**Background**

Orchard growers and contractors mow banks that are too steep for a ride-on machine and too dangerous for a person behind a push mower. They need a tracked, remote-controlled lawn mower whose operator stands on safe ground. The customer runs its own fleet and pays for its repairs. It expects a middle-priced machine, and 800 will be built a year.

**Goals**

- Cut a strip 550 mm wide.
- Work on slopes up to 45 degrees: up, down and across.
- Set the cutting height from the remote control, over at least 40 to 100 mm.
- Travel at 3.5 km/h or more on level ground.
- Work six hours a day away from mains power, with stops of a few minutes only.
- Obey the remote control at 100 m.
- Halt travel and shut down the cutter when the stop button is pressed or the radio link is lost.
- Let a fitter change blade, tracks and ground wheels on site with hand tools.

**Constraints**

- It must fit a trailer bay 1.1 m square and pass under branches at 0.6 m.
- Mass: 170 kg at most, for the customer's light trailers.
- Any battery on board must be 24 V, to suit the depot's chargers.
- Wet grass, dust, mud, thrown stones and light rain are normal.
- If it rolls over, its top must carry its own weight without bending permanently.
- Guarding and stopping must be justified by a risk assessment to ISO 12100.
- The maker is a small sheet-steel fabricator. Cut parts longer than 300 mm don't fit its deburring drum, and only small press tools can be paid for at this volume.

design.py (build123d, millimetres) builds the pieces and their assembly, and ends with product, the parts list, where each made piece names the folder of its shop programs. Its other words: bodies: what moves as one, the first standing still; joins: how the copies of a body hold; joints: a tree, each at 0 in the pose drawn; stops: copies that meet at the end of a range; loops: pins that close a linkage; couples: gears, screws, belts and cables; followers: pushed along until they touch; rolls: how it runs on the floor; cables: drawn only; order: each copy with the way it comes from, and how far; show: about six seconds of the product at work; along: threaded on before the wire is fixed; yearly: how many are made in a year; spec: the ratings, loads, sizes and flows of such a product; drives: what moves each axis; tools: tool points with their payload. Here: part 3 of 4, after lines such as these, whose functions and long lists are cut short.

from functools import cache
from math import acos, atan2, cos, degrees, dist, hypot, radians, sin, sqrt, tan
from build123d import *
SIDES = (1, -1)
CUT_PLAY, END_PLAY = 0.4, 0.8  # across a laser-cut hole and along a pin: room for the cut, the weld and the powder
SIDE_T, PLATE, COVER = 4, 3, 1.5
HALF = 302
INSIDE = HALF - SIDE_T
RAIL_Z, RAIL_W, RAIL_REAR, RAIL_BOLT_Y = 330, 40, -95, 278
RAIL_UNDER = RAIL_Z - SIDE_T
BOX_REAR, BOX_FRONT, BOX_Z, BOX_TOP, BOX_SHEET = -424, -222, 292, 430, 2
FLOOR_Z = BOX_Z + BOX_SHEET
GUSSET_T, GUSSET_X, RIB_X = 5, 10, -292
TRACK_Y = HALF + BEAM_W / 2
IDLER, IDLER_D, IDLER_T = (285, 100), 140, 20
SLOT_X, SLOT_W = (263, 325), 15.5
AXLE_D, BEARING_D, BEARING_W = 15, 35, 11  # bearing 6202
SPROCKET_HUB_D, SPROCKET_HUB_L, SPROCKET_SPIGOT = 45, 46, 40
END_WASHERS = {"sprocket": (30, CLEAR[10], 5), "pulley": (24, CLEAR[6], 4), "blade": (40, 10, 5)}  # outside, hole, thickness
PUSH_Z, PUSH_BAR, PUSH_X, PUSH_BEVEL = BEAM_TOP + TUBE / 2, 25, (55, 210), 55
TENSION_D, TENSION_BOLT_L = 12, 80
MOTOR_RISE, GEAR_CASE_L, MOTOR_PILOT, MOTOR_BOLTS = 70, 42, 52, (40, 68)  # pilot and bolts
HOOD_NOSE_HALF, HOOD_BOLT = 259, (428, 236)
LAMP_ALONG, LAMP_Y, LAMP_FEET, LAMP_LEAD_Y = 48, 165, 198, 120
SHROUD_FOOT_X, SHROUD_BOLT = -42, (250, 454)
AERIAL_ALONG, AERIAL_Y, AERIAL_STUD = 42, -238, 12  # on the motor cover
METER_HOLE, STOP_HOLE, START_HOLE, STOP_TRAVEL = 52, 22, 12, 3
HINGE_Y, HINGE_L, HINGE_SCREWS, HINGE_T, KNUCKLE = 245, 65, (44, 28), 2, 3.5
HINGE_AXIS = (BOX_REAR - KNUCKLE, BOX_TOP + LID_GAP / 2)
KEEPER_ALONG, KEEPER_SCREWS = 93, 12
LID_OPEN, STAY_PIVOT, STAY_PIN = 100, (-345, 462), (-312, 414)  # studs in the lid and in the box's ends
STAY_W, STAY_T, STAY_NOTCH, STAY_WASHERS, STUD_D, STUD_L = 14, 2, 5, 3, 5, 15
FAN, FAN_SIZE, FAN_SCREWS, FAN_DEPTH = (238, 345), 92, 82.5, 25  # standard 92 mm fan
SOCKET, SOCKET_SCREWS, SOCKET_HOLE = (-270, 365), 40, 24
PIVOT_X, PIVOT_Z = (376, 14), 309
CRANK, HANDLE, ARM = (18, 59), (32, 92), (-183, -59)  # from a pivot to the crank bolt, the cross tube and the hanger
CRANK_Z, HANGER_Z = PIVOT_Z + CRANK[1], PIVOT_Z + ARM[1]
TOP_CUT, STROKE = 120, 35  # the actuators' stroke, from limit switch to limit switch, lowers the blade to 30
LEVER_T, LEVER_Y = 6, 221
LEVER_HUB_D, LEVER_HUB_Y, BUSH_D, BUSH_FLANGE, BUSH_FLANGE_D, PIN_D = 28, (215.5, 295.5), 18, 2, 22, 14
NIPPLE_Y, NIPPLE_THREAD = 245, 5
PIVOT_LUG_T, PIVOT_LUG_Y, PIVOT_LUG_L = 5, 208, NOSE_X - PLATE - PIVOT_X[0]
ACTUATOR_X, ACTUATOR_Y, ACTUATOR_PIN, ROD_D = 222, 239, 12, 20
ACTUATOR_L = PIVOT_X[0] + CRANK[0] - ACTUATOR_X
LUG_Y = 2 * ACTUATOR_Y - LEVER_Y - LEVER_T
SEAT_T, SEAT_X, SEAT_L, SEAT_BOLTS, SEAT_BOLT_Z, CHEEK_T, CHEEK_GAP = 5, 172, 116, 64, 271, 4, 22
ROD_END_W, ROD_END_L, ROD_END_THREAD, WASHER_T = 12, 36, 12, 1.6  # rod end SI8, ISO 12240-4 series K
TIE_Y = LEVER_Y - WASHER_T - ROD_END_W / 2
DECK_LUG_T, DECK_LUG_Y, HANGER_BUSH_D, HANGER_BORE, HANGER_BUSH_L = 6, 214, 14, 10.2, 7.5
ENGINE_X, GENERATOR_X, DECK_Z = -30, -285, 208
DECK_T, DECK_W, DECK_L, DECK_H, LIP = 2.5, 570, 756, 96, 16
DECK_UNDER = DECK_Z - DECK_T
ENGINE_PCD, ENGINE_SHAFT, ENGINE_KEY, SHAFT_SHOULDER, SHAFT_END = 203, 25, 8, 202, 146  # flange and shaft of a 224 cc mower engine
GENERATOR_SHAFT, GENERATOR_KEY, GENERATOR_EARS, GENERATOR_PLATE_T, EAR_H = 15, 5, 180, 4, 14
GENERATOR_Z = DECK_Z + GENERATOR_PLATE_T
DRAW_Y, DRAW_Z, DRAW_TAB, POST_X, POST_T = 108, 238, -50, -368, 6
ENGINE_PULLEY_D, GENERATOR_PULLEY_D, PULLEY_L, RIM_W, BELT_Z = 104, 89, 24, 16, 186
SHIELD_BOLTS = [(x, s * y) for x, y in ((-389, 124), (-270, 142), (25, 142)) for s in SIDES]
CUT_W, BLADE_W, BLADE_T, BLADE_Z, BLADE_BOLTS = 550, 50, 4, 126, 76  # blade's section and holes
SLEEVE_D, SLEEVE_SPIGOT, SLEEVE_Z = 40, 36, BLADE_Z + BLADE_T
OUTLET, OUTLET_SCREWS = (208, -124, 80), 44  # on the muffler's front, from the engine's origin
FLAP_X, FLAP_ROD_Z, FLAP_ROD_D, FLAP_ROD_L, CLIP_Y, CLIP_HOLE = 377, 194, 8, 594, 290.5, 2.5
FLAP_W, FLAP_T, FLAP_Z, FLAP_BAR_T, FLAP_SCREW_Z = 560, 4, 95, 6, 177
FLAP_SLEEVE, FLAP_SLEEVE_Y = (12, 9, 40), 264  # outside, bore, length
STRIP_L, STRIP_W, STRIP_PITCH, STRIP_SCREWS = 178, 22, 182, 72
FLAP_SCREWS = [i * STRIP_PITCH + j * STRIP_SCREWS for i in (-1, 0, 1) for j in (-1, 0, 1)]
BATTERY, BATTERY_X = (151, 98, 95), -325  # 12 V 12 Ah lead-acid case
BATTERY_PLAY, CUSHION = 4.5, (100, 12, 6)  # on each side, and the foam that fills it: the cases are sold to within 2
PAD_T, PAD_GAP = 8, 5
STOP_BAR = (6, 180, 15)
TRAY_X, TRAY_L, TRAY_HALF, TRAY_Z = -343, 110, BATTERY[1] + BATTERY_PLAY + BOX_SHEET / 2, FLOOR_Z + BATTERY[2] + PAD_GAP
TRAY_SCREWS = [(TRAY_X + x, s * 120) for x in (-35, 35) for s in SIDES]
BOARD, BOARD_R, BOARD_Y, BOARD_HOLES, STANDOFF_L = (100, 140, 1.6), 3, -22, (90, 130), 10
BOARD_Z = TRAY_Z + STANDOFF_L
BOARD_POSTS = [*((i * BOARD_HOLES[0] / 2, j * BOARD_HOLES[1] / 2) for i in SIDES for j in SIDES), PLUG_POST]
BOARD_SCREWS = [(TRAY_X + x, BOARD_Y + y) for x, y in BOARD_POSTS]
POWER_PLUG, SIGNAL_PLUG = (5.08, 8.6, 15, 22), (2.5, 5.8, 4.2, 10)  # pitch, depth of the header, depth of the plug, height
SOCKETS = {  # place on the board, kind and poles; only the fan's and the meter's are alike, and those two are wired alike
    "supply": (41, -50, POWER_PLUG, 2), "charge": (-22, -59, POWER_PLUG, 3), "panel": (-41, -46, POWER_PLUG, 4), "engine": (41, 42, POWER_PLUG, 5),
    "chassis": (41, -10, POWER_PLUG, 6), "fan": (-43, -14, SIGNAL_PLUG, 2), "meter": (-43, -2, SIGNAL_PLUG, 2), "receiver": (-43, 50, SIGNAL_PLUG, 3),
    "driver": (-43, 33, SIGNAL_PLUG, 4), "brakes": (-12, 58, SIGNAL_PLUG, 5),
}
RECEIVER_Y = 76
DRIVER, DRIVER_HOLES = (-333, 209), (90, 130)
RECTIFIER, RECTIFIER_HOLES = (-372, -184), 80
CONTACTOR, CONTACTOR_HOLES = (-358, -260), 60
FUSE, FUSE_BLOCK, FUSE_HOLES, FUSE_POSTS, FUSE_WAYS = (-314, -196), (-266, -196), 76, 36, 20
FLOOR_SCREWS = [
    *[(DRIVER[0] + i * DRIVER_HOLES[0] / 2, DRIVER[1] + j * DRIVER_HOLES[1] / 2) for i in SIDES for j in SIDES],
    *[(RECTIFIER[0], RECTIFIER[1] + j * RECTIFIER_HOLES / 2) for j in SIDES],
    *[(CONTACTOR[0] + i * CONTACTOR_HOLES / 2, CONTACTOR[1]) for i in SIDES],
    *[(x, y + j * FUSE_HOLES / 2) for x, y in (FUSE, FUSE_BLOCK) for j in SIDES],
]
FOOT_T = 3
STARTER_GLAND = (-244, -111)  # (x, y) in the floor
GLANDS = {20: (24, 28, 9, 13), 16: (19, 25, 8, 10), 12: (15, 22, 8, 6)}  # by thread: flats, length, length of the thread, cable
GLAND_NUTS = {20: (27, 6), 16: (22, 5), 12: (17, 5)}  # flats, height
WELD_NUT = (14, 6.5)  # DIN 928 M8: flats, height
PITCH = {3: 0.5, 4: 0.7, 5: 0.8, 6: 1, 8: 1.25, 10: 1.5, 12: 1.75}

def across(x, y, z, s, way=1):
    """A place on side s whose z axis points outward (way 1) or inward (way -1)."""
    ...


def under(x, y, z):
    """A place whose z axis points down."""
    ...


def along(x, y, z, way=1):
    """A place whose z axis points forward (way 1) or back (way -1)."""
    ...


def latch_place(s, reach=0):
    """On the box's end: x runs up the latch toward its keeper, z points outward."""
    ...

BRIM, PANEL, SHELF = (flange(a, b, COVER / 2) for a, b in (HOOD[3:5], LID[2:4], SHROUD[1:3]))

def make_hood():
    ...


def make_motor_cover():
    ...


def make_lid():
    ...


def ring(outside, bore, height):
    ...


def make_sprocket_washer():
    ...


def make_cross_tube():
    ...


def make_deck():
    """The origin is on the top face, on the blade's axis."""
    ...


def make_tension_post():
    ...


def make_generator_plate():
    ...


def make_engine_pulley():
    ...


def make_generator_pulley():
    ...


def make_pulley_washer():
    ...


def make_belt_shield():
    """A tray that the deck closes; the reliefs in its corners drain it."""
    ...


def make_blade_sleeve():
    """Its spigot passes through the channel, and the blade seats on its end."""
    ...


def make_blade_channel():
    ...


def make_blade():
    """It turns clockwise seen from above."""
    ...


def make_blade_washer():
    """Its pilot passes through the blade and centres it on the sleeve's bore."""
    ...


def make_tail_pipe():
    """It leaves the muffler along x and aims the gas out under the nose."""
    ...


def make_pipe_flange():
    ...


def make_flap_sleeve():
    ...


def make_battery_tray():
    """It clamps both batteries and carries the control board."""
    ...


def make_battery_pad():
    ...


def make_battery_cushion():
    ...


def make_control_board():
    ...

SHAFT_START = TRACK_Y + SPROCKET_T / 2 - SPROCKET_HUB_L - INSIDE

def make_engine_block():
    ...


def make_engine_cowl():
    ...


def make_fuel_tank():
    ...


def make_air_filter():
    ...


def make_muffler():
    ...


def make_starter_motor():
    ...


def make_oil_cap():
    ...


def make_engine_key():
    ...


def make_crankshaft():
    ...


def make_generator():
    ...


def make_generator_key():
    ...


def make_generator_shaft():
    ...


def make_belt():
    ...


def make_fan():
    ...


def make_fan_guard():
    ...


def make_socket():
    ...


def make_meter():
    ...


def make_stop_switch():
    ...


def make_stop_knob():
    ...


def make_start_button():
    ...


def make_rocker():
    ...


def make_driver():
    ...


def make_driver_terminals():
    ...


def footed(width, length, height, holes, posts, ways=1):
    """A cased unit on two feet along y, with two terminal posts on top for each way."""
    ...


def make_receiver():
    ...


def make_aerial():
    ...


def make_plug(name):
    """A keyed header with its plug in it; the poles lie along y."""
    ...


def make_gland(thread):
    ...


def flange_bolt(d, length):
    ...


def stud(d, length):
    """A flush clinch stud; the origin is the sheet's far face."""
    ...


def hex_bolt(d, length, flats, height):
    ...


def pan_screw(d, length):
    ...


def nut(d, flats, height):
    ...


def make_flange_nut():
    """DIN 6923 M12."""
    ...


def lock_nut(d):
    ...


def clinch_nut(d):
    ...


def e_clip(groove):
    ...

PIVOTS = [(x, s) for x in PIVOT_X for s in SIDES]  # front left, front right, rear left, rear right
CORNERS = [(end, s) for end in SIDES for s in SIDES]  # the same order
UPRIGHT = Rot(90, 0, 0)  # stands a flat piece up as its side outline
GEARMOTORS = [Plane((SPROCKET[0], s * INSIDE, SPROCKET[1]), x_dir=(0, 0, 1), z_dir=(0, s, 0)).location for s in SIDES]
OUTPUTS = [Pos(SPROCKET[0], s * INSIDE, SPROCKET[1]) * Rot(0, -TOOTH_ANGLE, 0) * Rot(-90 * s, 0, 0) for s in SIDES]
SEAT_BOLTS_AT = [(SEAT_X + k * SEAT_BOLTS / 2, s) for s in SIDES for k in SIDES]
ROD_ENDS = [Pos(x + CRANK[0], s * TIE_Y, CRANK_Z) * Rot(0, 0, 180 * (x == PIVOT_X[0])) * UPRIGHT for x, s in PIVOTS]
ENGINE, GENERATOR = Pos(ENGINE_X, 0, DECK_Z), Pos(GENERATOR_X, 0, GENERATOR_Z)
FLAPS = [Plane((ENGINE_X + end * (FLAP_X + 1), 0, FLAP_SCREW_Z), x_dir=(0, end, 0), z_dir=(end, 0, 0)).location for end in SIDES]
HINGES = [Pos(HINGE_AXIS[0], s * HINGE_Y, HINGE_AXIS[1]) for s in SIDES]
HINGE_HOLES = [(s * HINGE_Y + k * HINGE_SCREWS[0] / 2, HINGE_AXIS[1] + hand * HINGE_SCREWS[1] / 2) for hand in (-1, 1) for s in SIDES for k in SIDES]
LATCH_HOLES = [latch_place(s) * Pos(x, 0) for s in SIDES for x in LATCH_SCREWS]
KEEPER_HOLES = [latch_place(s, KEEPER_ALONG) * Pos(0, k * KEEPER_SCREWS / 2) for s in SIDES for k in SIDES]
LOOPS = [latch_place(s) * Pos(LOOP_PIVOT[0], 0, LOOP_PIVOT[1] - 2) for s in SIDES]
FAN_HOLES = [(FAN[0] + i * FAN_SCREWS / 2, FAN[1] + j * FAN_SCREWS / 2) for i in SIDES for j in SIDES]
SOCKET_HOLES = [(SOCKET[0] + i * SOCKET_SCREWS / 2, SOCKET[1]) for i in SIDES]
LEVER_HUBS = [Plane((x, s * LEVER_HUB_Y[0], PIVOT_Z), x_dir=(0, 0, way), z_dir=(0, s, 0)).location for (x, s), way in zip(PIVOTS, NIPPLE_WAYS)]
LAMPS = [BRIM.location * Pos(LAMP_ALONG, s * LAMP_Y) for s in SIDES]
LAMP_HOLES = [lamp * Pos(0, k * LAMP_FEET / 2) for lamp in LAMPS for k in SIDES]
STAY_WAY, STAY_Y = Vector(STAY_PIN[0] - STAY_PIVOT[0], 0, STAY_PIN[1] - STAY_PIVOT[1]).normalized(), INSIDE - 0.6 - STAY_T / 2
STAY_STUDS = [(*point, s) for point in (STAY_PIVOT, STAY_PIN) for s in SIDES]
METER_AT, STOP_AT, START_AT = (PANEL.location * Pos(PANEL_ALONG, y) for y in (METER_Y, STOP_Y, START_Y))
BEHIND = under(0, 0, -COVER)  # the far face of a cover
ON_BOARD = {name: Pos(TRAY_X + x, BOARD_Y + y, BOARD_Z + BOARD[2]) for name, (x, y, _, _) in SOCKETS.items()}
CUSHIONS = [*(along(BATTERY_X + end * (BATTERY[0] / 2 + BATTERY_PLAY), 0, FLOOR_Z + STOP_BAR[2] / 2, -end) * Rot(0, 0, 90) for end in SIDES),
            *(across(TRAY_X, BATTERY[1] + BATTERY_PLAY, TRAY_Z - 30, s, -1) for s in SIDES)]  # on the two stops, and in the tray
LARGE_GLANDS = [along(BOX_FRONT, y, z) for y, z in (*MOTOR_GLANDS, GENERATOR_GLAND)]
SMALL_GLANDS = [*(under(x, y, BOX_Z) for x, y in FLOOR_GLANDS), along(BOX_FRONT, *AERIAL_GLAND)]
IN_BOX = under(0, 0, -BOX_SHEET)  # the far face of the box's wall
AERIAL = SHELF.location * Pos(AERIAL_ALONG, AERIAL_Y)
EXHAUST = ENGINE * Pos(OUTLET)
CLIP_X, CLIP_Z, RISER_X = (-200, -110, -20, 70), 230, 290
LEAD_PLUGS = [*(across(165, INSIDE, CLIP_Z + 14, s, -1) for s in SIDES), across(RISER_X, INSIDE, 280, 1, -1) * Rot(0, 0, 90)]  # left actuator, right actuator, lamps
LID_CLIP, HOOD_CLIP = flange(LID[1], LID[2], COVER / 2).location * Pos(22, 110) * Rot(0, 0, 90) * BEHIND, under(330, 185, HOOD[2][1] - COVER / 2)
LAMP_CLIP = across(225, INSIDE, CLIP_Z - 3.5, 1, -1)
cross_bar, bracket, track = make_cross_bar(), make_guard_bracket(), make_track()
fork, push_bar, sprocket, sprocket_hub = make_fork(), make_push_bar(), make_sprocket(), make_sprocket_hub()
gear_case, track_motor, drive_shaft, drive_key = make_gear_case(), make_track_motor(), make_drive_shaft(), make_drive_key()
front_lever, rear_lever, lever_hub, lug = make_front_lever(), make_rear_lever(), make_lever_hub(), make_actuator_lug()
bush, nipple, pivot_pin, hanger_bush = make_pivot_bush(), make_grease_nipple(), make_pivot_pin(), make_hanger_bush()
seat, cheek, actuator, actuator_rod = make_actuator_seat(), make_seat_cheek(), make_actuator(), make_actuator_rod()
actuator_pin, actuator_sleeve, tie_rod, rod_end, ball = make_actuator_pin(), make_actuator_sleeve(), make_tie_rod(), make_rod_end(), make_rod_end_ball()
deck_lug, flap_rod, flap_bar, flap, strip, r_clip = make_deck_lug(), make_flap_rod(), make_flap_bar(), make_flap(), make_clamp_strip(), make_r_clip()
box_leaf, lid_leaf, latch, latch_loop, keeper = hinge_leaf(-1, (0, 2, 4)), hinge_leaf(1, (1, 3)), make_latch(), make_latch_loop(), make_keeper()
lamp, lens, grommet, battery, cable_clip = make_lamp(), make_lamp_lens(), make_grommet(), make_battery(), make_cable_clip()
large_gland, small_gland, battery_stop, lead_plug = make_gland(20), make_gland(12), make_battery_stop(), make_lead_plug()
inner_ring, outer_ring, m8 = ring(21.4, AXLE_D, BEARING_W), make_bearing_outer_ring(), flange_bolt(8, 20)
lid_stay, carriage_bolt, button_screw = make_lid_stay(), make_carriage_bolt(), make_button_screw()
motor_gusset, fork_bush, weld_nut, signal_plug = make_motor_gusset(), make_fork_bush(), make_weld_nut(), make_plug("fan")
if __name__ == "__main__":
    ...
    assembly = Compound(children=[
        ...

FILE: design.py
        *[along(PUSH_X[0] - TENSION_BOLT_L, s * TRACK_Y, PUSH_Z, -1) * hex_bolt(TENSION_D, TENSION_BOLT_L, 18, 7.5) for s in SIDES],  # Tension bolt
        *[along(GUSSET_X, s * TRACK_Y, PUSH_Z, -1) * make_flange_nut() for s in SIDES],  # Tension lock nut
        # track drives
        *[place * gear_case for place in GEARMOTORS],  # Gear case
        *[place * track_motor for place in GEARMOTORS],  # Track motor
        *[place * Pos(i * MOTOR_BOLTS[0] / 2, j * MOTOR_BOLTS[1] / 2, SIDE_T) * m8 for place in GEARMOTORS for i, j in CORNERS],  # Motor bolt
        *[place * drive_shaft for place in OUTPUTS],  # Drive shaft
        *[place * drive_key for place in OUTPUTS],  # Drive key
        *[place * Pos(0, 0, SHAFT_START) * sprocket_hub for place in OUTPUTS],  # Sprocket hub
        *[place * Pos(0, 0, TRACK_Y - INSIDE) * sprocket for place in OUTPUTS],  # Sprocket
        *[place * Pos(0, 0, SHAFT_START + SPROCKET_HUB_L) * make_sprocket_washer() for place in OUTPUTS],  # Sprocket washer
        *[place * Pos(0, 0, SHAFT_START + SPROCKET_HUB_L + END_WASHERS["sprocket"][2]) * hex_bolt(10, 25, 16, 6.4) for place in OUTPUTS],  # Sprocket bolt
        *[Pos(0, s * TRACK_Y, 0) * track for s in SIDES],  # Track
        # deck lift
        *[Pos(PIVOT_X[0], s * (LEVER_Y + LEVER_T / 2), PIVOT_Z) * UPRIGHT * front_lever for s in SIDES],  # Front lever
        *[Pos(PIVOT_X[1], s * (LEVER_Y + LEVER_T / 2), PIVOT_Z) * UPRIGHT * rear_lever for s in SIDES],  # Rear lever
        *[Pos(PIVOT_X[0], s * (LUG_Y + LEVER_T / 2), PIVOT_Z) * UPRIGHT * lug for s in SIDES],  # Actuator lug
        Pos(PIVOT_X[0] + HANDLE[0], 0, PIVOT_Z + HANDLE[1]) * Rot(0, 90, 0) * UPRIGHT * make_cross_tube(),  # Cross tube-1
        *[place * lever_hub for place in LEVER_HUBS],  # Lever hub
        *[across(x, y, PIVOT_Z, s, way) * bush for x, s in PIVOTS for y, way in zip(LEVER_HUB_Y, (-1, 1))],  # Pivot bush
        *[place * along(LEVER_HUB_D / 2, 0, NIPPLE_Y - LEVER_HUB_Y[0]) * nipple for place in LEVER_HUBS],  # Grease nipple
        *[across(x, HALF, PIVOT_Z, s) * pivot_pin for x, s in PIVOTS],  # Pivot pin
        *[across(x, PIVOT_LUG_Y - END_PLAY - 0.1, PIVOT_Z, s, -1) * Rot(0, 0, -90 * s) * e_clip(12) for x, s in PIVOTS],  # Pivot clip
        *[Pos(SEAT_X, s * INSIDE, RAIL_UNDER) * Rot(0, 0, 90 - 90 * s) * seat for s in SIDES],  # Actuator seat
        *[Pos(ACTUATOR_X, s * ACTUATOR_Y + k * (CHEEK_GAP + CHEEK_T) / 2, CRANK_Z) * UPRIGHT * cheek for s in SIDES for k in SIDES],  # Seat cheek
        *[across(x, HALF, SEAT_BOLT_Z, s) * button_screw for x, s in SEAT_BOLTS_AT],  # Seat bolt
        *[across(x, INSIDE - SEAT_T, SEAT_BOLT_Z, s, -1) * weld_nut for x, s in SEAT_BOLTS_AT],  # Seat nut
        *[Pos(SEAT_X + SEAT_BOLTS / 2, s * RAIL_BOLT_Y, RAIL_Z) * m8 for s in SIDES],  # Rail bolt
        *[under(SEAT_X + SEAT_BOLTS / 2, s * RAIL_BOLT_Y, RAIL_UNDER - SEAT_T) * weld_nut for s in SIDES],  # Rail nut
        *[Pos(ACTUATOR_X, s * ACTUATOR_Y, CRANK_Z) * actuator for s in SIDES],  # Actuator
        *[Pos(ACTUATOR_X + ACTUATOR_L, s * ACTUATOR_Y, CRANK_Z) * actuator_rod for s in SIDES],  # Actuator rod
        *[across(ACTUATOR_X, ACTUATOR_Y - CHEEK_GAP / 2 - CHEEK_T, CRANK_Z, s, -1) * actuator_pin for s in SIDES],  # Actuator pin
        *[across(ACTUATOR_X, ACTUATOR_Y + CHEEK_GAP / 2 + CHEEK_T + END_PLAY + 0.1, CRANK_Z, s) * Rot(0, 0, 90 * s) * e_clip(9) for s in SIDES],  # Actuator clip
        *[across(PIVOT_X[0] + CRANK[0], LEVER_Y + LEVER_T, CRANK_Z, s) * actuator_sleeve for s in SIDES],  # Actuator sleeve
        *[across(PIVOT_X[0] + CRANK[0], LUG_Y + LEVER_T, CRANK_Z, s) * flange_bolt(8, 60) for s in SIDES],  # Front crank bolt
        *[across(PIVOT_X[1] + CRANK[0], LEVER_Y + LEVER_T, CRANK_Z, s) * flange_bolt(8, 30) for s in SIDES],  # Rear crank bolt
        *[across(x + CRANK[0], LEVER_Y, CRANK_Z, s, -1) * ring(16, 8.4, WASHER_T) for x, s in PIVOTS],  # Crank washer
        *[across(x + CRANK[0], TIE_Y - ROD_END_W / 2, CRANK_Z, s, -1) * lock_nut(8) for x, s in PIVOTS],  # Crank nut
        *[place * ball for place in ROD_ENDS],  # Rod end ball
        *[place * rod_end for place in ROD_ENDS],  # Rod end
        *[place * along(ROD_END_L, 0, 0) * Rot(0, 0, 30) * nut(8, 13, 6.8) for place in ROD_ENDS],  # Tie rod nut
        *[along(sum(PIVOT_X) / 2 + CRANK[0], s * TIE_Y, CRANK_Z) * tie_rod for s in SIDES],  # Tie rod
        *[across(x + ARM[0], DECK_LUG_Y + DECK_LUG_T + HANGER_BUSH_L, HANGER_Z, s) * hanger_bush for x, s in PIVOTS],  # Hanger bush
        *[across(x + ARM[0], DECK_LUG_Y, HANGER_Z, s, -1) * hex_bolt(10, 30, 16, 6.4) for x, s in PIVOTS],  # Hanger bolt
        *[across(x + ARM[0], DECK_LUG_Y + DECK_LUG_T + HANGER_BUSH_L + BUSH_FLANGE, HANGER_Z, s) * lock_nut(10) for x, s in PIVOTS],  # Hanger nut
        # deck, engine and blade
        ENGINE * make_deck(),  # Deck-1
        *[Pos(x + ARM[0], s * (DECK_LUG_Y + DECK_LUG_T / 2), HANGER_Z) * UPRIGHT * deck_lug for x, s in PIVOTS],  # Deck lug
        Pos(POST_X + POST_T / 2, DRAW_Y, DRAW_Z) * Rot(0, 0, 90) * UPRIGHT * make_tension_post(),  # Tension post-1
        ENGINE * make_engine_block(),  # Engine block-1
        ENGINE * make_engine_cowl(),  # Engine cowl-1
        ENGINE * make_fuel_tank(),  # Fuel tank-1
        ENGINE * make_air_filter(),  # Air filter-1
        ENGINE * make_muffler(),  # Muffler-1
        EXHAUST * UPRIGHT * make_tail_pipe(),  # Tail pipe-1
        EXHAUST * along(0, 0, 0) * make_pipe_flange(),  # Pipe flange-1
        *[EXHAUST * along(PLATE, s * OUTLET_SCREWS / 2, 0) * hex_bolt(5, 12, 8, 3.5) for s in SIDES],  # Pipe screw
        ENGINE * make_starter_motor(),  # Starter motor-1
        ENGINE * make_oil_cap(),  # Oil cap-1
        ENGINE * make_crankshaft(),  # Crankshaft-1
        ENGINE * make_engine_key(),  # Engine key-1
        *[ENGINE * Rot(0, 0, angle) * under(ENGINE_PCD / 2, 0, -DECK_T) * m8 for angle in (60, 180, 300)],  # Engine bolt
        Pos(ENGINE_X, 0, SHAFT_SHOULDER - PULLEY_L) * make_engine_pulley(),  # Engine pulley-1
        Pos(ENGINE_X, 0, SLEEVE_Z) * make_blade_sleeve(),  # Blade sleeve-1
        Pos(ENGINE_X, 0, SLEEVE_Z) * make_blade_channel(),  # Blade channel-1
        Pos(ENGINE_X, 0, BLADE_Z) * make_blade(),  # Blade-1
        under(ENGINE_X, 0, BLADE_Z) * make_blade_washer(),  # Blade washer-1
        under(ENGINE_X, 0, BLADE_Z - END_WASHERS["blade"][2]) * flange_bolt(9.525, 51),  # Centre bolt-1
        *[under(ENGINE_X + s * BLADE_BOLTS / 2, 0, BLADE_Z) * hex_bolt(10, 20, 16, 6.4) for s in SIDES],  # Blade bolt
        *[Pos(ENGINE_X + s * BLADE_BOLTS / 2, 0, SLEEVE_Z + PLATE) * lock_nut(10) for s in SIDES],  # Blade nut
        Pos(GENERATOR_X, 0, DECK_Z) * make_generator_plate(),  # Generator plate-1
        GENERATOR * make_generator(),  # Generator-1
        GENERATOR * make_generator_shaft(),  # Generator shaft-1
        GENERATOR * make_generator_key(),  # Generator key-1
        Pos(GENERATOR_X, 0, SHAFT_SHOULDER - PULLEY_L) * make_generator_pulley(),  # Generator pulley-1

        under(GENERATOR_X, 0, SHAFT_SHOULDER - PULLEY_L) * make_pulley_washer(),  # Pulley washer-1
        under(GENERATOR_X, 0, SHAFT_SHOULDER - PULLEY_L - END_WASHERS["pulley"][2]) * hex_bolt(6, 16, 10, 4),  # Pulley bolt-1
        *[under(GENERATOR_X, s * GENERATOR_EARS / 2, DECK_UNDER) * carriage_bolt for s in SIDES],  # Generator bolt
        *[GENERATOR * Pos(0, s * GENERATOR_EARS / 2, EAR_H) * lock_nut(8) for s in SIDES],  # Generator nut
        along(POST_X, DRAW_Y, DRAW_Z, -1) * ring(24, 8.4, 2),  # Draw washer-1
        along(POST_X - 2, DRAW_Y, DRAW_Z, -1) * hex_bolt(8, 80, 13, 5.3),  # Draw bolt-1
        along(GENERATOR_X + DRAW_TAB + GENERATOR_PLATE_T, DRAW_Y, DRAW_Z) * lock_nut(8),  # Draw nut-1
        along(POST_X + POST_T, DRAW_Y, DRAW_Z) * nut(8, 13, 6.8),  # Draw lock nut-1
        Pos(0, 0, BELT_Z) * make_belt(),  # Belt-1
        Pos() * make_belt_shield(),  # Belt shield-1
        *[under(x, y, DECK_UNDER - COVER) * flange_bolt(8, 25) for x, y in SHIELD_BOLTS],  # Shield bolt
        *[Pos(x, y, DECK_Z) * lock_nut(8) for x, y in SHIELD_BOLTS],  # Shield nut
        *[Pos(ENGINE_X + end * FLAP_X, 0, FLAP_ROD_Z) * Rot(0, 0, 90 + 90 * end) * UPRIGHT * flap_rod for end in SIDES],  # Flap rod
        *[across(ENGINE_X + end * FLAP_X, k * FLAP_SLEEVE_Y - FLAP_SLEEVE[2] / 2, FLAP_ROD_Z, 1) * make_flap_sleeve() for end in SIDES for k in (-1, 0, 1)],  # Flap sleeve
        *[place * flap_bar for place in FLAPS],  # Flap bar
        *[place * flap for place in FLAPS],  # Flap
        *[place * Pos(k * STRIP_PITCH, 0, FLAP_T) * strip for place in FLAPS for k in (-1, 0, 1)],  # Clamp strip
        *[place * Pos(x, 0, FLAP_T + PLATE) * hex_bolt(6, 16, 10, 4) for place in FLAPS for x in FLAP_SCREWS],  # Flap screw
        *[across(ENGINE_X + end * FLAP_X, DECK_W / 2 + DECK_T, FLAP_ROD_Z, s) * ring(16, 8.4, WASHER_T) for end, s in CORNERS],  # Flap washer
        *[Pos(ENGINE_X + end * FLAP_X, s * CLIP_Y, FLAP_ROD_Z) * Rot(0, 0, 90 - 90 * end) * UPRIGHT * r_clip for end, s in CORNERS],  # R-clip
        # covers
        Pos() * make_hood(),  # Hood-1
        *[Pos(SEAT_X - SEAT_BOLTS / 2, s * RAIL_BOLT_Y, RAIL_Z + COVER) * m8 for s in SIDES],  # Hood bolt
        *[under(SEAT_X - SEAT_BOLTS / 2, s * RAIL_BOLT_Y, RAIL_UNDER - SEAT_T) * weld_nut for s in SIDES],  # Hood nut
        *[Pos(HOOD_BOLT[0], s * HOOD_BOLT[1], RAIL_Z + COVER) * clinch_nut(6) for s in SIDES],  # Hood clinch nut
        *[under(HOOD_BOLT[0], s * HOOD_BOLT[1], RAIL_Z - PLATE) * hex_bolt(6, 12, 10, 4) for s in SIDES],  # Hood screw
        *[place * lamp for place in LAMPS],  # Lamp
        *[place * lens for place in LAMPS],  # Lamp lens
        *[place * Pos(0, 0, 2) * pan_screw(5, 20) for place in LAMP_HOLES],  # Lamp screw
        *[place * BEHIND * lock_nut(5) for place in LAMP_HOLES],  # Lamp nut
        *[BRIM.location * Pos(LAMP_ALONG, s * LAMP_LEAD_Y) * grommet for s in SIDES],  # Grommet
        BRIM.location * Pos(LAMP_ALONG, 0) * make_rocker(),  # Lamp switch-1
        Pos() * make_motor_cover(),  # Motor cover-1
        *[Pos(SHROUD_FOOT_X, s * RAIL_BOLT_Y, RAIL_Z + COVER) * m8 for s in SIDES],  # Cover bolt
        *[under(SHROUD_FOOT_X, s * RAIL_BOLT_Y, RAIL_UNDER) * weld_nut for s in SIDES],  # Cover nut
        *[along(BOX_FRONT + COVER, s * SHROUD_BOLT[0], SHROUD_BOLT[1]) * clinch_nut(6) for s in SIDES],  # Cover clinch nut
        *[along(BOX_FRONT - BOX_SHEET, s * SHROUD_BOLT[0], SHROUD_BOLT[1], -1) * hex_bolt(6, 12, 10, 4) for s in SIDES],  # Cover screw
        AERIAL * make_aerial(),  # Aerial-1
        AERIAL * BEHIND * nut(AERIAL_STUD, 14, 3),  # Aerial nut-1
        Pos() * make_lid(),  # Lid-1
        *[place * box_leaf for place in HINGES],  # Box leaf
        *[place * lid_leaf for place in HINGES],  # Lid leaf
        *[along(BOX_REAR - HINGE_T, y, z, -1) * pan_screw(5, 8) for y, z in HINGE_HOLES],  # Hinge screw
        *[along(BOX_REAR + (BOX_SHEET if z < BOX_TOP else COVER), y, z) * clinch_nut(5) for y, z in HINGE_HOLES],  # Hinge nut
        *[latch_place(s) * latch for s in SIDES],  # Latch
        *[place * latch_loop for place in LOOPS],  # Latch loop
        *[place * Pos(0, 0, 1.2) * pan_screw(4, 12) for place in LATCH_HOLES],  # Latch screw
        *[place * under(0, 0, -SIDE_T) * lock_nut(4) for place in LATCH_HOLES],  # Latch nut
        *[latch_place(s, KEEPER_ALONG) * keeper for s in SIDES],  # Keeper
        *[place * Pos(0, 0, 1.5) * pan_screw(3, 8) for place in KEEPER_HOLES],  # Keeper screw
        *[place * BEHIND * lock_nut(3) for place in KEEPER_HOLES],  # Keeper nut
        *[Plane((STAY_PIVOT[0], s * STAY_Y, STAY_PIVOT[1]), x_dir=STAY_WAY, z_dir=(0, -1, 0)).location * lid_stay for s in SIDES],  # Lid stay
        *[across(x, HALF, z, s, -1) * stud(STUD_D, STUD_L) for x, z, s in STAY_STUDS],  # Stay stud
        *[across(STAY_PIVOT[0], HALF - COVER - k, STAY_PIVOT[1], s, -1) * ring(10, 5.3, 1) for k in range(STAY_WASHERS) for s in SIDES],  # Stay washer
        *[across(x, STAY_Y - STAY_T / 2 - 0.2, z, s, -1) * lock_nut(STUD_D) for x, z, s in STAY_STUDS],  # Stay nut
        METER_AT * make_meter(),  # Battery meter-1
        METER_AT * BEHIND * ring(60, METER_HOLE, 8),  # Meter ring-1
        STOP_AT * make_stop_switch(),  # Stop switch-1
        STOP_AT * make_stop_knob(),  # Stop knob-1
        STOP_AT * BEHIND * nut(STOP_HOLE, 27, 6),  # Stop switch nut-1
        START_AT * make_start_button(),  # Start button-1
        START_AT * BEHIND * nut(START_HOLE, 14, 3),  # Start button nut-1
        # control box
        along(BOX_REAR + BOX_SHEET, *FAN) * make_fan(),  # Fan-1
        along(BOX_REAR, *FAN, -1) * make_fan_guard(),  # Fan guard-1
        *[along(BOX_REAR - 1.8, y, z, -1) * pan_screw(4, 35) for y, z in FAN_HOLES],  # Fan screw
        *[along(BOX_REAR + BOX_SHEET + FAN_DEPTH, y, z) * lock_nut(4) for y, z in FAN_HOLES],  # Fan nut
        Plane((BOX_REAR, *SOCKET), x_dir=(0, -1, 0), z_dir=(-1, 0, 0)).location * make_socket(),  # Charging socket-1
        *[along(BOX_REAR - 3, y, z, -1) * pan_screw(4, 12) for y, z in SOCKET_HOLES],  # Socket screw
        *[along(BOX_REAR + BOX_SHEET, y, z) * lock_nut(4) for y, z in SOCKET_HOLES],  # Socket nut
        *[Pos(BATTERY_X, s * BATTERY[1] / 2, FLOOR_Z) * battery for s in SIDES],  # Battery
        *[Pos(BATTERY_X + end * (BATTERY[0] / 2 + BATTERY_PLAY + STOP_BAR[0] / 2), 0, FLOOR_Z) * battery_stop for end in SIDES],  # Battery stop
        Pos(TRAY_X, 0, TRAY_Z - PAD_T) * make_battery_pad(),  # Battery pad-1
        *[place * make_battery_cushion() for place in CUSHIONS],  # Battery cushion
        Pos() * make_battery_tray(),  # Battery tray-1
        *[under(x, y, BOX_Z) * clinch_nut(6) for x, y in TRAY_SCREWS],  # Tray clinch nut
        *[Pos(x, y, FLOOR_Z + BOX_SHEET) * hex_bolt(6, 12, 10, 4) for x, y in TRAY_SCREWS],  # Tray screw
        *[Pos(x, y, TRAY_Z) * ring(4.2, 3, STANDOFF_L) for x, y in BOARD_SCREWS],  # Standoff
        Pos(TRAY_X, BOARD_Y, BOARD_Z) * make_control_board(),  # Control board-1
        *[Pos(x, y, BOARD_Z + BOARD[2]) * pan_screw(3, 8) for x, y in BOARD_SCREWS],  # Board screw
        ON_BOARD["supply"] * make_plug("supply"),  # Power plug-1
        ON_BOARD["charge"] * make_plug("charge"),  # Charge plug-1
        ON_BOARD["panel"] * make_plug("panel"),  # Panel plug-1
        ON_BOARD["engine"] * make_plug("engine"),  # Engine plug-1
        ON_BOARD["chassis"] * make_plug("chassis"),  # Chassis plug-1
        *[ON_BOARD[name] * signal_plug for name in ("fan", "meter")],  # Signal plug
        ON_BOARD["receiver"] * make_plug("receiver"),  # Servo plug-1
        ON_BOARD["driver"] * make_plug("driver"),  # Driver plug-1
        ON_BOARD["brakes"] * make_plug("brakes"),  # Brake plug-1
        Pos(TRAY_X, RECEIVER_Y, TRAY_Z + BOX_SHEET) * make_receiver(),  # Receiver-1
        Pos(*DRIVER, FLOOR_Z) * make_driver(),  # Motor driver-1
        Pos(*DRIVER, FLOOR_Z) * make_driver_terminals(),  # Driver terminals-1
        Pos(*RECTIFIER, FLOOR_Z) * footed(76, 62, 32, RECTIFIER_HOLES, 36),  # Rectifier-1
        Pos(*CONTACTOR, FLOOR_Z) * Rot(0, 0, 90) * footed(40, 44, 56, CONTACTOR_HOLES, 24),  # Contactor-1
        Pos(*FUSE, FLOOR_Z) * footed(26, 58, 20, FUSE_HOLES, FUSE_POSTS),  # Main fuse-1
        Pos(*FUSE_BLOCK, FLOOR_Z) * footed(3 * FUSE_WAYS, 58, 20, FUSE_HOLES, FUSE_POSTS, 3),  # Fuse block-1
        *[under(x, y, BOX_Z) * clinch_nut(5) for x, y in FLOOR_SCREWS],  # Floor clinch nut
        *[Pos(x, y, FLOOR_Z + FOOT_T) * pan_screw(5, 10) for x, y in FLOOR_SCREWS],  # Floor screw
        *[place * large_gland for place in LARGE_GLANDS],  # Large gland
        *[place * IN_BOX * nut(20, *GLAND_NUTS[20]) for place in LARGE_GLANDS],  # Large gland nut
        under(*STARTER_GLAND, BOX_Z) * make_gland(16),  # Gland-1
        under(*STARTER_GLAND, BOX_Z) * IN_BOX * nut(16, *GLAND_NUTS[16]),  # Gland nut-1
        *[place * small_gland for place in SMALL_GLANDS],  # Small gland
        *[place * IN_BOX * nut(12, *GLAND_NUTS[12]) for place in SMALL_GLANDS],  # Small gland nut
        *[across(x, INSIDE, CLIP_Z, s, -1) * cable_clip for s in SIDES for x in CLIP_X],  # Cable clip
        *[place * cable_clip for place in (LID_CLIP, HOOD_CLIP, LAMP_CLIP)],  # Cable clip
        *[place * lead_plug for place in LEAD_PLUGS],  # Lead plug
    ])


# ---------------------------------------------------------------- product

ORANGE, BLACK, YELLOW_ZINC, ZINC = "#f47512 paint", "black paint", "#b3a75c zinc steel", "zinc steel"
STEEL, STRONG, SHEET, BRIGHT = "mild steel S235", "structural steel S355", "steel DC01", "free-cutting steel 11SMnPb30"
HANDS = ("left", "right")


def n(piece, *numbers):
    """The names of these copies of a piece."""
    return [f"{piece}-{k}" for k in numbers]


def first(piece, count):
    return n(piece, *range(1, count + 1))


def ones(*pieces):
    return [f"{piece}-1" for piece in pieces]


def each(k, *pieces):
    return [f"{piece}-{k}" for piece in pieces]


def made(material, finish, *names, **more):
    return {name: {"folder": name.lower().replace(" ", "_"), "material": material, "finish": finish, **more} for name in names}


def standard(code, *names, finish=ZINC, **more):
    return {name: {"bought": code, "finish": finish, **more} for name in names}


def unit(code, name, material, finish, grams, **more):
    return {name: {"bought": code, "material": material, "finish": finish, "grams": grams, **more}}


def thread(d, start, end, male=False, pitch=None):
    """A thread along z between two heights, or between two points."""
    start, end = ([0, 0, p] if isinstance(p, (int, float)) else list(p) for p in (start, end))
    return {"male": male, "d": d, "pitch": pitch or PITCH[d], "from": start, "to": end}


def gland_nut(d, name):
    return unit(f"lock nut M{d} x 1.5 for cable glands", name, "PA6", "black plastic", d / 10, threads=[thread(d, 0, GLAND_NUTS[d][1], pitch=1.5)])


def flange_bolts(length, *names, finish=ZINC):
    entry = {"bought": f"DIN6921 M8x{length} serrated flange bolt, class 8.8", "material": "steel", "finish": finish, "grams": round(9 + 0.32 * length)}
    return {name: {**entry, "threads": [thread(8, 0, -length, True)]} for name in names}


def plug_unit(socket, name):
    _, _, kind, poles = SOCKETS[socket]
    if kind == POWER_PLUG:
        return unit(f"pluggable terminal block 5.08, {poles}-pole, 12 A, header and plug", name, "PA6", "#3f9d6b plastic", 2.5 * poles)
    return unit(f"connector JST XH, {poles}-pole, 3 A, header and plug", name, "PA6", "white plastic", poles / 5)


def weld_nuts(finish, *names):
    entry = {"bought": "square weld nut DIN 928 M8", "material": "steel", "finish": finish, "grams": 7, "threads": [thread(8, 0, WELD_NUT[1])]}
    return {name: entry for name in names}


PLUG_NAMES = {"supply": "Power plug", "charge": "Charge plug", "panel": "Panel plug", "engine": "Engine plug", "chassis": "Chassis plug",
              "fan": "Signal plug", "meter": "Signal plug", "receiver": "Servo plug", "driver": "Driver plug", "brakes": "Brake plug"}
GEARMOTOR = "brushless DC gear motor 24 V 800 W, 30:1, 100 rpm, with Hall sensors, thermistor and spring-applied brake 12 W"
ENGINE_UNIT = "four-stroke petrol engine 224 cc 4.5 kW, vertical shaft, with tank, muffler, automatic choke, fuel cut-off valve, spring-applied flywheel brake with 24 V release magnet, recoil and 24 V starter"
GENERATOR_UNIT = "permanent-magnet generator 28 V 1300 W"
ACTUATOR_UNIT = f"linear actuator 24 V 40 W 1500 N, stroke {STROKE}, 8 mm/s, self-locking screw, with limit switches"
BEARING_UNIT = "sealed ball bearing 6202-2RS, 15 x 35 x 11"
ROD_END_UNIT, HINGE_UNIT, LATCH_UNIT = "rod end SI8T/K M8", "butt hinge 65 x 44", "toggle latch 75 with keeper"
LAMP_UNIT, DRIVER_UNIT = "LED light bar 24 V 18 W with brackets", "two-channel brushless motor driver 24 V 2 x 70 A with brake outputs, current, temperature and overvoltage limits"
METER_UNIT, STOP_UNIT, START_UNIT = "battery meter 24 V, 52 mm", "emergency stop switch 22 mm, latching, 10 A", "push button switch 12 mm, 2 A"

# Laser-cut blanks that are too long for the tumbler are brushed on both faces before they are folded; their edge radius of 0.3 isn't drawn
pieces = {
    **made(STRONG, ORANGE, "Left side plate", "Right side plate", "Motor gusset", "Box pan", "Track beam"),  # across 45 degrees and in a skid turn: 230 MPa at most, and 7 of flex
    **made(STRONG, ORANGE, "Fork"),  # 140 MPa at the motors' peak torque
    **made(STEEL, ORANGE, "Nose", "Front gusset", "Rear gusset", "Guide tube", "Pivot post",
           "Pivot lug", "Arch", "Front post", "Rear post", "Cross bar", "Guard bracket", "Push bar", "Fork bush", "Battery stop"),
    **made(SHEET, ORANGE, "Hood", "Motor cover", "Lid"),
    **made(STEEL, BLACK, "Front lever", "Rear lever", "Actuator lug", "Cross tube", "Actuator seat", "Seat cheek", "Deck", "Deck lug", "Tension post",
           "Generator plate", "Blade sleeve", "Blade channel", "Flap bar", "Flap sleeve", "Idler hub", "Idler disc"),
    **made(STEEL, BLACK, "Lever hub", threads=[thread(6, (LEVER_HUB_D / 2, 0, NIPPLE_Y - LEVER_HUB_Y[0]), (BUSH_D / 2, 0, NIPPLE_Y - LEVER_HUB_Y[0]))]),
    **made(STRONG, BLACK, "Sprocket", "Sprocket hub"),
    **made(SHEET, BLACK, "Belt shield"),
    **made(SHEET, ZINC, "Battery tray"),
    **made(STEEL, YELLOW_ZINC, "Wheel hub", "Clamp strip", "Tie rod"),
    **made(SHEET, YELLOW_ZINC, "Wheel dish"),
    **made(STEEL, ZINC, "Flap rod", "Lid stay"),
    **made(STRONG, ZINC, "Sprocket washer", "Pulley washer", "Blade washer"),
    **made("steel C45", ZINC, "Axle", "Idler pin", "Pivot pin", "Actuator pin"),
    **made(BRIGHT, ZINC, "Axle spacer", "Wheel spacer", "Idler spacer", "Actuator sleeve", "Hanger bush", "Engine pulley", "Generator pulley"),
    **made("alloy steel 42CrMo4", BLACK, "Blade"),  # at 3000 rpm its step bears 165 MPa and its tips rise 4
    **made("stainless steel 304", "stainless steel", "Tail pipe", "Pipe flange"),
    **made("rubber EPDM", "black rubber", "Flap"),
    **made("foam", "black foam", "Battery pad", "Battery cushion"),
    **made("FR4", "green", "Control board"),
    **unit("rubber track belt 130 x 60 x 32 with steel cores and cords", "Track", "rubber", "black rubber", 7000),
    **unit(GEARMOTOR, "Gear case", "aluminium", "#9aa0a6 paint", 1650,
           threads=[thread(8, (i * MOTOR_BOLTS[0] / 2, j * MOTOR_BOLTS[1] / 2, 0), (i * MOTOR_BOLTS[0] / 2, j * MOTOR_BOLTS[1] / 2, -22)) for i, j in CORNERS]),
    **unit(GEARMOTOR, "Track motor", "aluminium", "dark grey paint", 3600),
    **unit(GEARMOTOR, "Drive shaft", "steel", "steel", 660, threads=[thread(10, SHAFT_START + SPROCKET_HUB_L - 1, SHAFT_START + SPROCKET_HUB_L - 23)]),
    **unit("parallel key DIN 6885 A 6x6x36", "Drive key", "steel", "steel", 10),
    **unit("parallel key DIN 6885 A 8x7x45", "Engine key", "steel", "steel", 19),
    **unit("parallel key DIN 6885 A 5x5x16", "Generator key", "steel", "steel", 3),
    **unit(ENGINE_UNIT, "Engine block", "aluminium", "#55585c paint", 9500,
           threads=[thread(8, (p.X, p.Y, 0), (p.X, p.Y, 22)) for p in (Vector(ENGINE_PCD / 2, 0).rotate(Axis.Z, a) for a in (60, 180, 300))]),
    **unit(ENGINE_UNIT, "Engine cowl", "PP", "black plastic", 1200),
    **unit(ENGINE_UNIT, "Fuel tank", "HDPE", "black plastic", 500),
    **unit(ENGINE_UNIT, "Air filter", "PP", "black plastic", 350),
    **unit(ENGINE_UNIT, "Muffler", "steel", BLACK, 1000,
           threads=[thread(5, *((OUTLET[0] - depth, OUTLET[1] + s * OUTLET_SCREWS / 2, OUTLET[2]) for depth in (0, 12))) for s in SIDES]),
    **unit(ENGINE_UNIT, "Starter motor", "steel", BLACK, 900),
    **unit(ENGINE_UNIT, "Oil cap", "PA6", "#f0a010 plastic", 40),
    **unit(ENGINE_UNIT, "Crankshaft", "steel", "steel", 1900, threads=[thread(9.525, SHAFT_END - DECK_Z, SHAFT_END - DECK_Z + 34, pitch=1.058)]),
    **unit(GENERATOR_UNIT, "Generator", "aluminium", "aluminium", 2400),
    **unit(GENERATOR_UNIT, "Generator shaft", "steel", "steel", 1100,
           threads=[thread(6, SHAFT_SHOULDER - PULLEY_L + 1 - GENERATOR_Z, SHAFT_SHOULDER - PULLEY_L + 18 - GENERATOR_Z)]),
    **unit("cogged V-belt XPZ 800, 10 x 8", "Belt", "rubber CR", "black rubber", 55),  # good for 3.5 kW; the generator takes 1.6
    **unit(ACTUATOR_UNIT, "Actuator", "aluminium", "aluminium", 700),
    **unit(ACTUATOR_UNIT, "Actuator rod", "stainless steel", "stainless steel", 120),
    **unit(ROD_END_UNIT, "Rod end", "steel", ZINC, 35, threads=[thread(8, (ROD_END_L, 0, 0), (ROD_END_L - ROD_END_THREAD - 4, 0, 0))]),
    **unit(ROD_END_UNIT, "Rod end ball", "steel", "steel", 10),
    **unit("flanged bronze bush 14 x 18 x 22", "Pivot bush", "phosphor bronze", "bronze", 21),  # sold to r7 for its H7 seat, and drawn at 18
    **unit("grease nipple DIN 71412 A M6", "Grease nipple", "steel", ZINC, 3, threads=[thread(6, 0, -NIPPLE_THREAD, True)]),
    **unit("R-clip DIN 11024, wire 2", "R-clip", "spring steel", ZINC, 2, flexible=True),
    **unit(HINGE_UNIT, "Box leaf", "steel", YELLOW_ZINC, 32),
    **unit(HINGE_UNIT, "Lid leaf", "steel", YELLOW_ZINC, 26),
    **unit(LATCH_UNIT, "Latch", "stainless steel", "stainless steel", 45),
    **unit(LATCH_UNIT, "Latch loop", "stainless steel", "stainless steel", 10),
    **unit("keeper for toggle latch 75", "Keeper", "stainless steel", "stainless steel", 8),
    **unit(LAMP_UNIT, "Lamp", "aluminium", BLACK, 230),
    **unit(LAMP_UNIT, "Lamp lens", "PC", "#4fa3d8 plastic", 15),
    **unit("rubber grommet 5 x 8", "Grommet", "rubber EPDM", "black rubber", 1),
    **standard("SWITCH rocker", "Lamp switch", finish="#c0281e plastic"),
    **unit(METER_UNIT, "Battery meter", "ABS", "black plastic", 60, threads=[thread(METER_HOLE, 0, -32, True, 1.5)]),
    **unit("ring nut M52 x 1.5", "Meter ring", "ABS", "black plastic", 6, threads=[thread(METER_HOLE, 0, 8, pitch=1.5)]),
    **unit(STOP_UNIT, "Stop switch", "PA6", "black plastic", 45, threads=[thread(STOP_HOLE, 0, -14, True, 1.5)]),
    **unit(STOP_UNIT, "Stop knob", "PA6", "#d8232f plastic", 12),
    **unit("panel nut M22 x 1.5", "Stop switch nut", "PA6", "black plastic", 3, threads=[thread(STOP_HOLE, 0, 6, pitch=1.5)]),
    **unit(START_UNIT, "Start button", "stainless steel", "stainless steel", 10, threads=[thread(START_HOLE, 0, -14, True, 0.75)]),
    **unit("panel nut M12 x 0.75", "Start button nut", "brass", "nickel", 1.4, threads=[thread(START_HOLE, 0, 3, pitch=0.75)]),
    **unit("fan 92 x 92 x 25, 24 V 3 W", "Fan", "PBT-GF30", "black plastic", 95),
    **unit("wire finger guard 92", "Fan guard", "steel", "chrome", 22),
    **unit("charging socket 3-pole 29 V 10 A with cap", "Charging socket", "PA6", "black plastic", 25),
    **unit("sealed deep-cycle lead-acid battery 12 V 12 Ah, M5 terminals", "Battery", "ABS", "black plastic", 3600),
    **unit("radio receiver 2.4 GHz 5 V, 10 channels, with failsafe and aerial socket", "Receiver", "ABS", "black plastic", 20),
    **unit("puck aerial 2.4 GHz, sealed, with coaxial lead and U.FL plug", "Aerial", "ABS", "black plastic", 40, threads=[thread(AERIAL_STUD, 0, -12, True, 1)]),
    **unit("panel nut M12 x 1", "Aerial nut", "brass", "nickel", 1.4, threads=[thread(AERIAL_STUD, 0, 3, pitch=1)]),
    **unit(DRIVER_UNIT, "Motor driver", "aluminium", BLACK, 600),
    **unit(DRIVER_UNIT, "Driver terminals", "PA6", "#3f9d6b plastic", 60),
    **unit("three-phase MOSFET rectifier-regulator 27.6 V 50 A", "Rectifier", "aluminium", "aluminium", 350),
    **unit("DC contactor 100 A, coil 24 V 4 W", "Contactor", "PA6", "black plastic", 280),
    **unit("fuse 80 A in holder", "Main fuse", "PA6", "black plastic", 70),
    **unit("fuse block, three ways, with fuses of 60 A, 40 A and 15 A", "Fuse block", "PA6", "black plastic", 140),
    **{name: entry for socket, piece in PLUG_NAMES.items() for name, entry in plug_unit(socket, piece).items()},
    **unit("sealed keyed plug and socket, 2-pole, 14 A, on an adhesive foot", "Lead plug", "PA6", "black plastic", 10),
    **unit("adhesive cable clip 20 x 26", "Cable clip", "PA6", "black plastic", 2),
    **unit("large washer ISO 7093 M8", "Draw washer", "steel", ZINC, 6),
    **unit("flange bolt 3/8-24 UNF x 2 in, grade 8", "Centre bolt", "steel", ZINC, 42, threads=[thread(9.525, -20, -51, True, 1.058)]),
    **flange_bolts(20, "Guard bolt", "Motor bolt", "Rail bolt", "Engine bolt", "Hood bolt", "Cover bolt"),
    **flange_bolts(20, "Axle bolt", finish=YELLOW_ZINC),
    **flange_bolts(25, "Shield bolt", finish=YELLOW_ZINC),
    **flange_bolts(30, "Rear crank bolt", finish=YELLOW_ZINC),
    **unit("carriage bolt DIN 603 M8x35, class 8.8", "Generator bolt", "steel", ZINC, 20, threads=[thread(8, -13, -35, True)]),
    **flange_bolts(60, "Front crank bolt", finish=YELLOW_ZINC),
    **unit(BEARING_UNIT, "Bearing outer ring", "steel", "steel", 33),
    **unit(BEARING_UNIT, "Bearing inner ring", "steel", "steel", 12),
    **standard("ISO7040 M10", "Hanger nut", "Blade nut"),
    **weld_nuts(ORANGE, "Guard nut", "Cover nut"),
    **weld_nuts(BLACK, "Seat nut", "Rail nut", "Hood nut"),
    **standard("ISO7040 M8", "Crank nut", "Generator nut", "Draw nut"),
    **standard("ISO7040 M8", "Shield nut", finish=YELLOW_ZINC),
    **standard("ISO7040 M5", "Lamp nut", "Stay nut"),
    **standard("ISO10511 M4", "Latch nut", "Fan nut", "Socket nut"),
    **standard("ISO10511 M3", "Keeper nut"),
    **standard(f"ISO4032 M{TENSION_D}", "Tension nut", finish="blackened steel"),
    **unit("serrated flange nut DIN 6923 M12", "Tension lock nut", "steel", "blackened steel", 20, threads=[thread(TENSION_D, 0, 12)]),
    **standard("ISO4032 M8", "Tie rod nut", "Draw lock nut"),
    **gland_nut(20, "Large gland nut"),
    **gland_nut(16, "Gland nut"),
    **gland_nut(12, "Small gland nut"),
    **standard(f"ISO4017 M{TENSION_D}x{TENSION_BOLT_L}", "Tension bolt", finish="blackened steel"),
    # Every screw that has neither a lock nut nor a serrated flange goes in with medium threadlocker; the tail pipe's two with a heat-resistant one.
    **standard("ISO4017 M10x30", "Hanger bolt"),
    **standard("ISO4017 M10x25", "Sprocket bolt"),
    **standard("ISO4017 M10x20", "Blade bolt"),
    **standard("ISO4017 M8x80", "Draw bolt"),
    **standard("ISO4017 M6x16", "Pulley bolt", "Flap screw"),
    **standard("ISO4017 M6x12", "Cover screw", "Hood screw", "Tray screw"),
    **standard("ISO4017 M5x12", "Pipe screw", finish="stainless steel"),
    **standard("ISO7380 M8x20", "Seat bolt"),  # low heads: the track's lugs pass 4.6 from them
    **standard("ISO7045 M5x20", "Lamp screw"),
    **standard("ISO7045 M5x8", "Hinge screw", finish=YELLOW_ZINC),
    **standard("ISO7045 M5x10", "Floor screw"),
    **standard("ISO7045 M4x35", "Fan screw", finish="blackened steel"),
    **standard("ISO7045 M4x12", "Socket screw", finish="blackened steel"),
    **standard("ISO7045 M4x12", "Latch screw"),
    **standard("ISO7045 M3x8", "Keeper screw", "Board screw"),
    **standard("ISO7089 M8", "Crank washer", "Flap washer"),
    **standard("NYLON M5", "Stay washer", finish="white plastic"),
    **standard(f"STUD M{STUD_D}x{STUD_L}", "Stay stud", finish=ORANGE),  # hardened, clinched in before coating; its flush knurled head isn't drawn
    **standard("DIN6799 12", "Idler clip", "Pivot clip"),
    **standard("DIN6799 9", "Actuator clip"),
    **standard("CLINCH M6", "Cover clinch nut", "Hood clinch nut", "Tray clinch nut"),
    **standard("CLINCH M5", "Floor clinch nut", "Hinge nut"),
    **standard(f"STANDOFF M3x{STANDOFF_L}", "Standoff"),
    **unit("cable gland M20 x 1.5, for cables of 7 to 13", "Large gland", "PA6", "black plastic", 12, threads=[thread(20, 0, -GLANDS[20][2], True, 1.5)]),
    **standard("GLAND M16", "Gland", finish="black plastic"),
    **standard("GLAND M12", "Small gland", finish="black plastic"),
}

X, Y, Z, BACK, RIGHT, DOWN = [1, 0, 0], [0, 1, 0], [0, 0, 1], [-1, 0, 0], [0, -1, 0], [0, 0, -1]
PAIRS = [(1, 1, "left"), (2, -1, "right")]  # copy, side, name
FRONT_PIN, REAR_PIN = ((x + CRANK[0], CRANK_Z) for x in PIVOT_X)
SEAT_REACH = dist((ACTUATOR_X, CRANK_Z), (PIVOT_X[0], PIVOT_Z))
CRANK_UP, CRANK_DOWN = (acos((SEAT_REACH**2 + hypot(*CRANK) ** 2 - length**2) / (2 * SEAT_REACH * hypot(*CRANK))) for length in (ACTUATOR_L, ACTUATOR_L - STROKE))
LIFT_ANGLE = degrees(CRANK_UP - CRANK_DOWN)
TAKE_UP = (SLOT_X[0] - IDLER[0] - (SLOT_W - AXLE_D) / 2, 9)  # the taut track ends it; the bolt allows 23 for a stretched one
BOLT_OUT = PUSH_X[0] - GUSSET_X + 14  # the tension bolt is then off both its nuts
PLUGS = [*ones(*dict.fromkeys(PLUG_NAMES.values())), "Signal plug-2"]
ENGINE_PARTS = ones("Engine block", "Engine cowl", "Fuel tank", "Air filter", "Muffler", "Starter motor", "Oil cap")


def kth(piece, count, k):
    """The k-th set of so many copies of a piece."""
    return first(piece, k * count)[-count:]


def two(piece, k):
    return kth(piece, 2, k)


def hinge(name, on, at, axis=Y, moves=None, **more):
    return {"name": name, "type": "hinge", "on": on, "moves": moves or name, "at": list(at), "axis": axis, **more}


def side_clips(k):
    return kth("Cable clip", len(CLIP_X), k)


def plate_nuts(k):
    return [*two("Guard nut", k), *two("Guard nut", k + 2), f"Cover nut-{k}"]


def lever_parts(k):
    return [*each(k, "Lever hub", "Grease nipple", "Crank washer", "Crank nut", "Rod end ball"), *two("Pivot bush", k)]


bodies = {
    "frame": ones("Left side plate"),
    "front levers": [*first("Front lever", 2), *first("Actuator lug", 2), "Cross tube-1", *lever_parts(1), *lever_parts(2), *first("Actuator sleeve", 2),
                     *first("Front crank bolt", 2)],
    "deck": [*ones("Deck", "Tension post", "Generator plate", "Generator", "Draw washer", "Draw bolt", "Draw nut", "Draw lock nut", "Belt", "Belt shield"), *ENGINE_PARTS,
             *ones("Tail pipe", "Pipe flange"), *first("Pipe screw", 2), *first("Flap washer", 4),
             *first("Deck lug", 4), *first("Hanger bush", 4), *first("Hanger bolt", 4), *first("Hanger nut", 4), *first("Engine bolt", 3),
             *first("Generator bolt", 2), *first("Generator nut", 2), *first("Shield bolt", 6), *first("Shield nut", 6), *first("Flap rod", 2), *first("R-clip", 4)],
    "blade": [*ones("Blade", "Crankshaft", "Engine key", "Engine pulley", "Blade sleeve", "Blade channel", "Blade washer", "Centre bolt"), *first("Blade bolt", 2), *first("Blade nut", 2)],
    "generator": ones("Generator shaft", "Generator key", "Generator pulley", "Pulley washer", "Pulley bolt"),
    "lid": [*ones("Lid", "Battery meter", "Meter ring", "Stop switch", "Stop switch nut", "Start button", "Start button nut"), *first("Lid leaf", 2),
            *n("Hinge screw", 5, 6, 7, 8), *n("Hinge nut", 5, 6, 7, 8), *first("Keeper", 2), *first("Keeper screw", 4), *first("Keeper nut", 4), "Cable clip-9",
            *first("Stay stud", 2), *first("Stay washer", 2 * STAY_WASHERS), *first("Stay nut", 2)],
    "stop knob": ones("Stop knob"),
}
joints = [
    hinge("lift", "frame", (PIVOT_X[0], 0, PIVOT_Z), moves="front levers", range=[-LIFT_ANGLE, 0]),
    hinge("deck", "front levers", (PIVOT_X[0] + ARM[0], 0, HANGER_Z), range=[0, LIFT_ANGLE]),
    hinge("blade", "deck", (ENGINE_X, 0, BLADE_Z), DOWN),
    hinge("generator", "deck", (GENERATOR_X, 0, BELT_Z), DOWN),
    hinge("lid", "frame", (HINGE_AXIS[0], 0, HINGE_AXIS[1]), RIGHT, range=[0, LID_OPEN], holds_by="hand"),
    {"name": "stop knob", "type": "slide", "on": "lid", "moves": "stop knob", "at": list(STOP_AT.position), "axis": list(-PANEL.z_dir), "range": [0, STOP_TRAVEL],
     "holds_by": ones("Stop switch", "Stop knob")},
]
loops, followers = [], []
stops = [{"joint": "lid", "at": 0, "between": ["Lid-1", "Box pan-1"]}, {"joint": "lid", "at": LID_OPEN, "between": ["Lid stay-1", "Stay stud-3"]}]
couples = [{"follows": "generator", "drive": "blade", "between": ["Generator pulley-1", "Engine pulley-1"], "belt": "Belt-1"}]
drives = [{"joint": "blade", "by": ["Engine block-1", "Crankshaft-1"], "rated": 12, "peak": 14, "speed": 18000, "brake": True}]

welds = [("Box pan-1", "Left side plate-1"), ("Box pan-1", "Right side plate-1"), ("Nose-1", "Left side plate-1"), ("Nose-1", "Right side plate-1"),
         ("Tension post-1", "Deck-1"), ("Blade sleeve-1", "Blade channel-1"), ("Tail pipe-1", "Pipe flange-1"), *[(lug, "Deck-1") for lug in first("Deck lug", 4)],
         *[(bar, "Box pan-1") for bar in first("Battery stop", 2)]]  # MIG, the tail pipe TIG; long seams are stitched
presses = [*[(part, "Box pan-1") for part in first("Tray clinch nut", 4) + first("Floor clinch nut", len(FLOOR_SCREWS)) + first("Hinge nut", 4)],
           *[(part, "Lid-1") for part in kth("Hinge nut", 4, 2)],
           *[(part, "Motor cover-1") for part in first("Cover clinch nut", 2)], *[(part, "Hood-1") for part in first("Hood clinch nut", 2)],
           *[(part, "Battery tray-1") for part in first("Standoff", len(BOARD_POSTS))]]
# Receiver, foam, lead plugs and clips stick on with their own adhesive tape. A plug and its header are one piece here; only the header is soldered
others = [["Receiver-1", "Battery tray-1", "glue"], ["Battery pad-1", "Battery tray-1", "glue"], ["Lamp switch-1", "Hood-1", "snap"],
          ["Cable clip-9", "Lid-1", "glue"], ["Cable clip-10", "Hood-1", "glue"], ["Cable clip-11", "Left side plate-1", "glue"], ["Lead plug-3", "Left side plate-1", "glue"],
          *[[plug, "Control board-1", "solder"] for plug in PLUGS]]
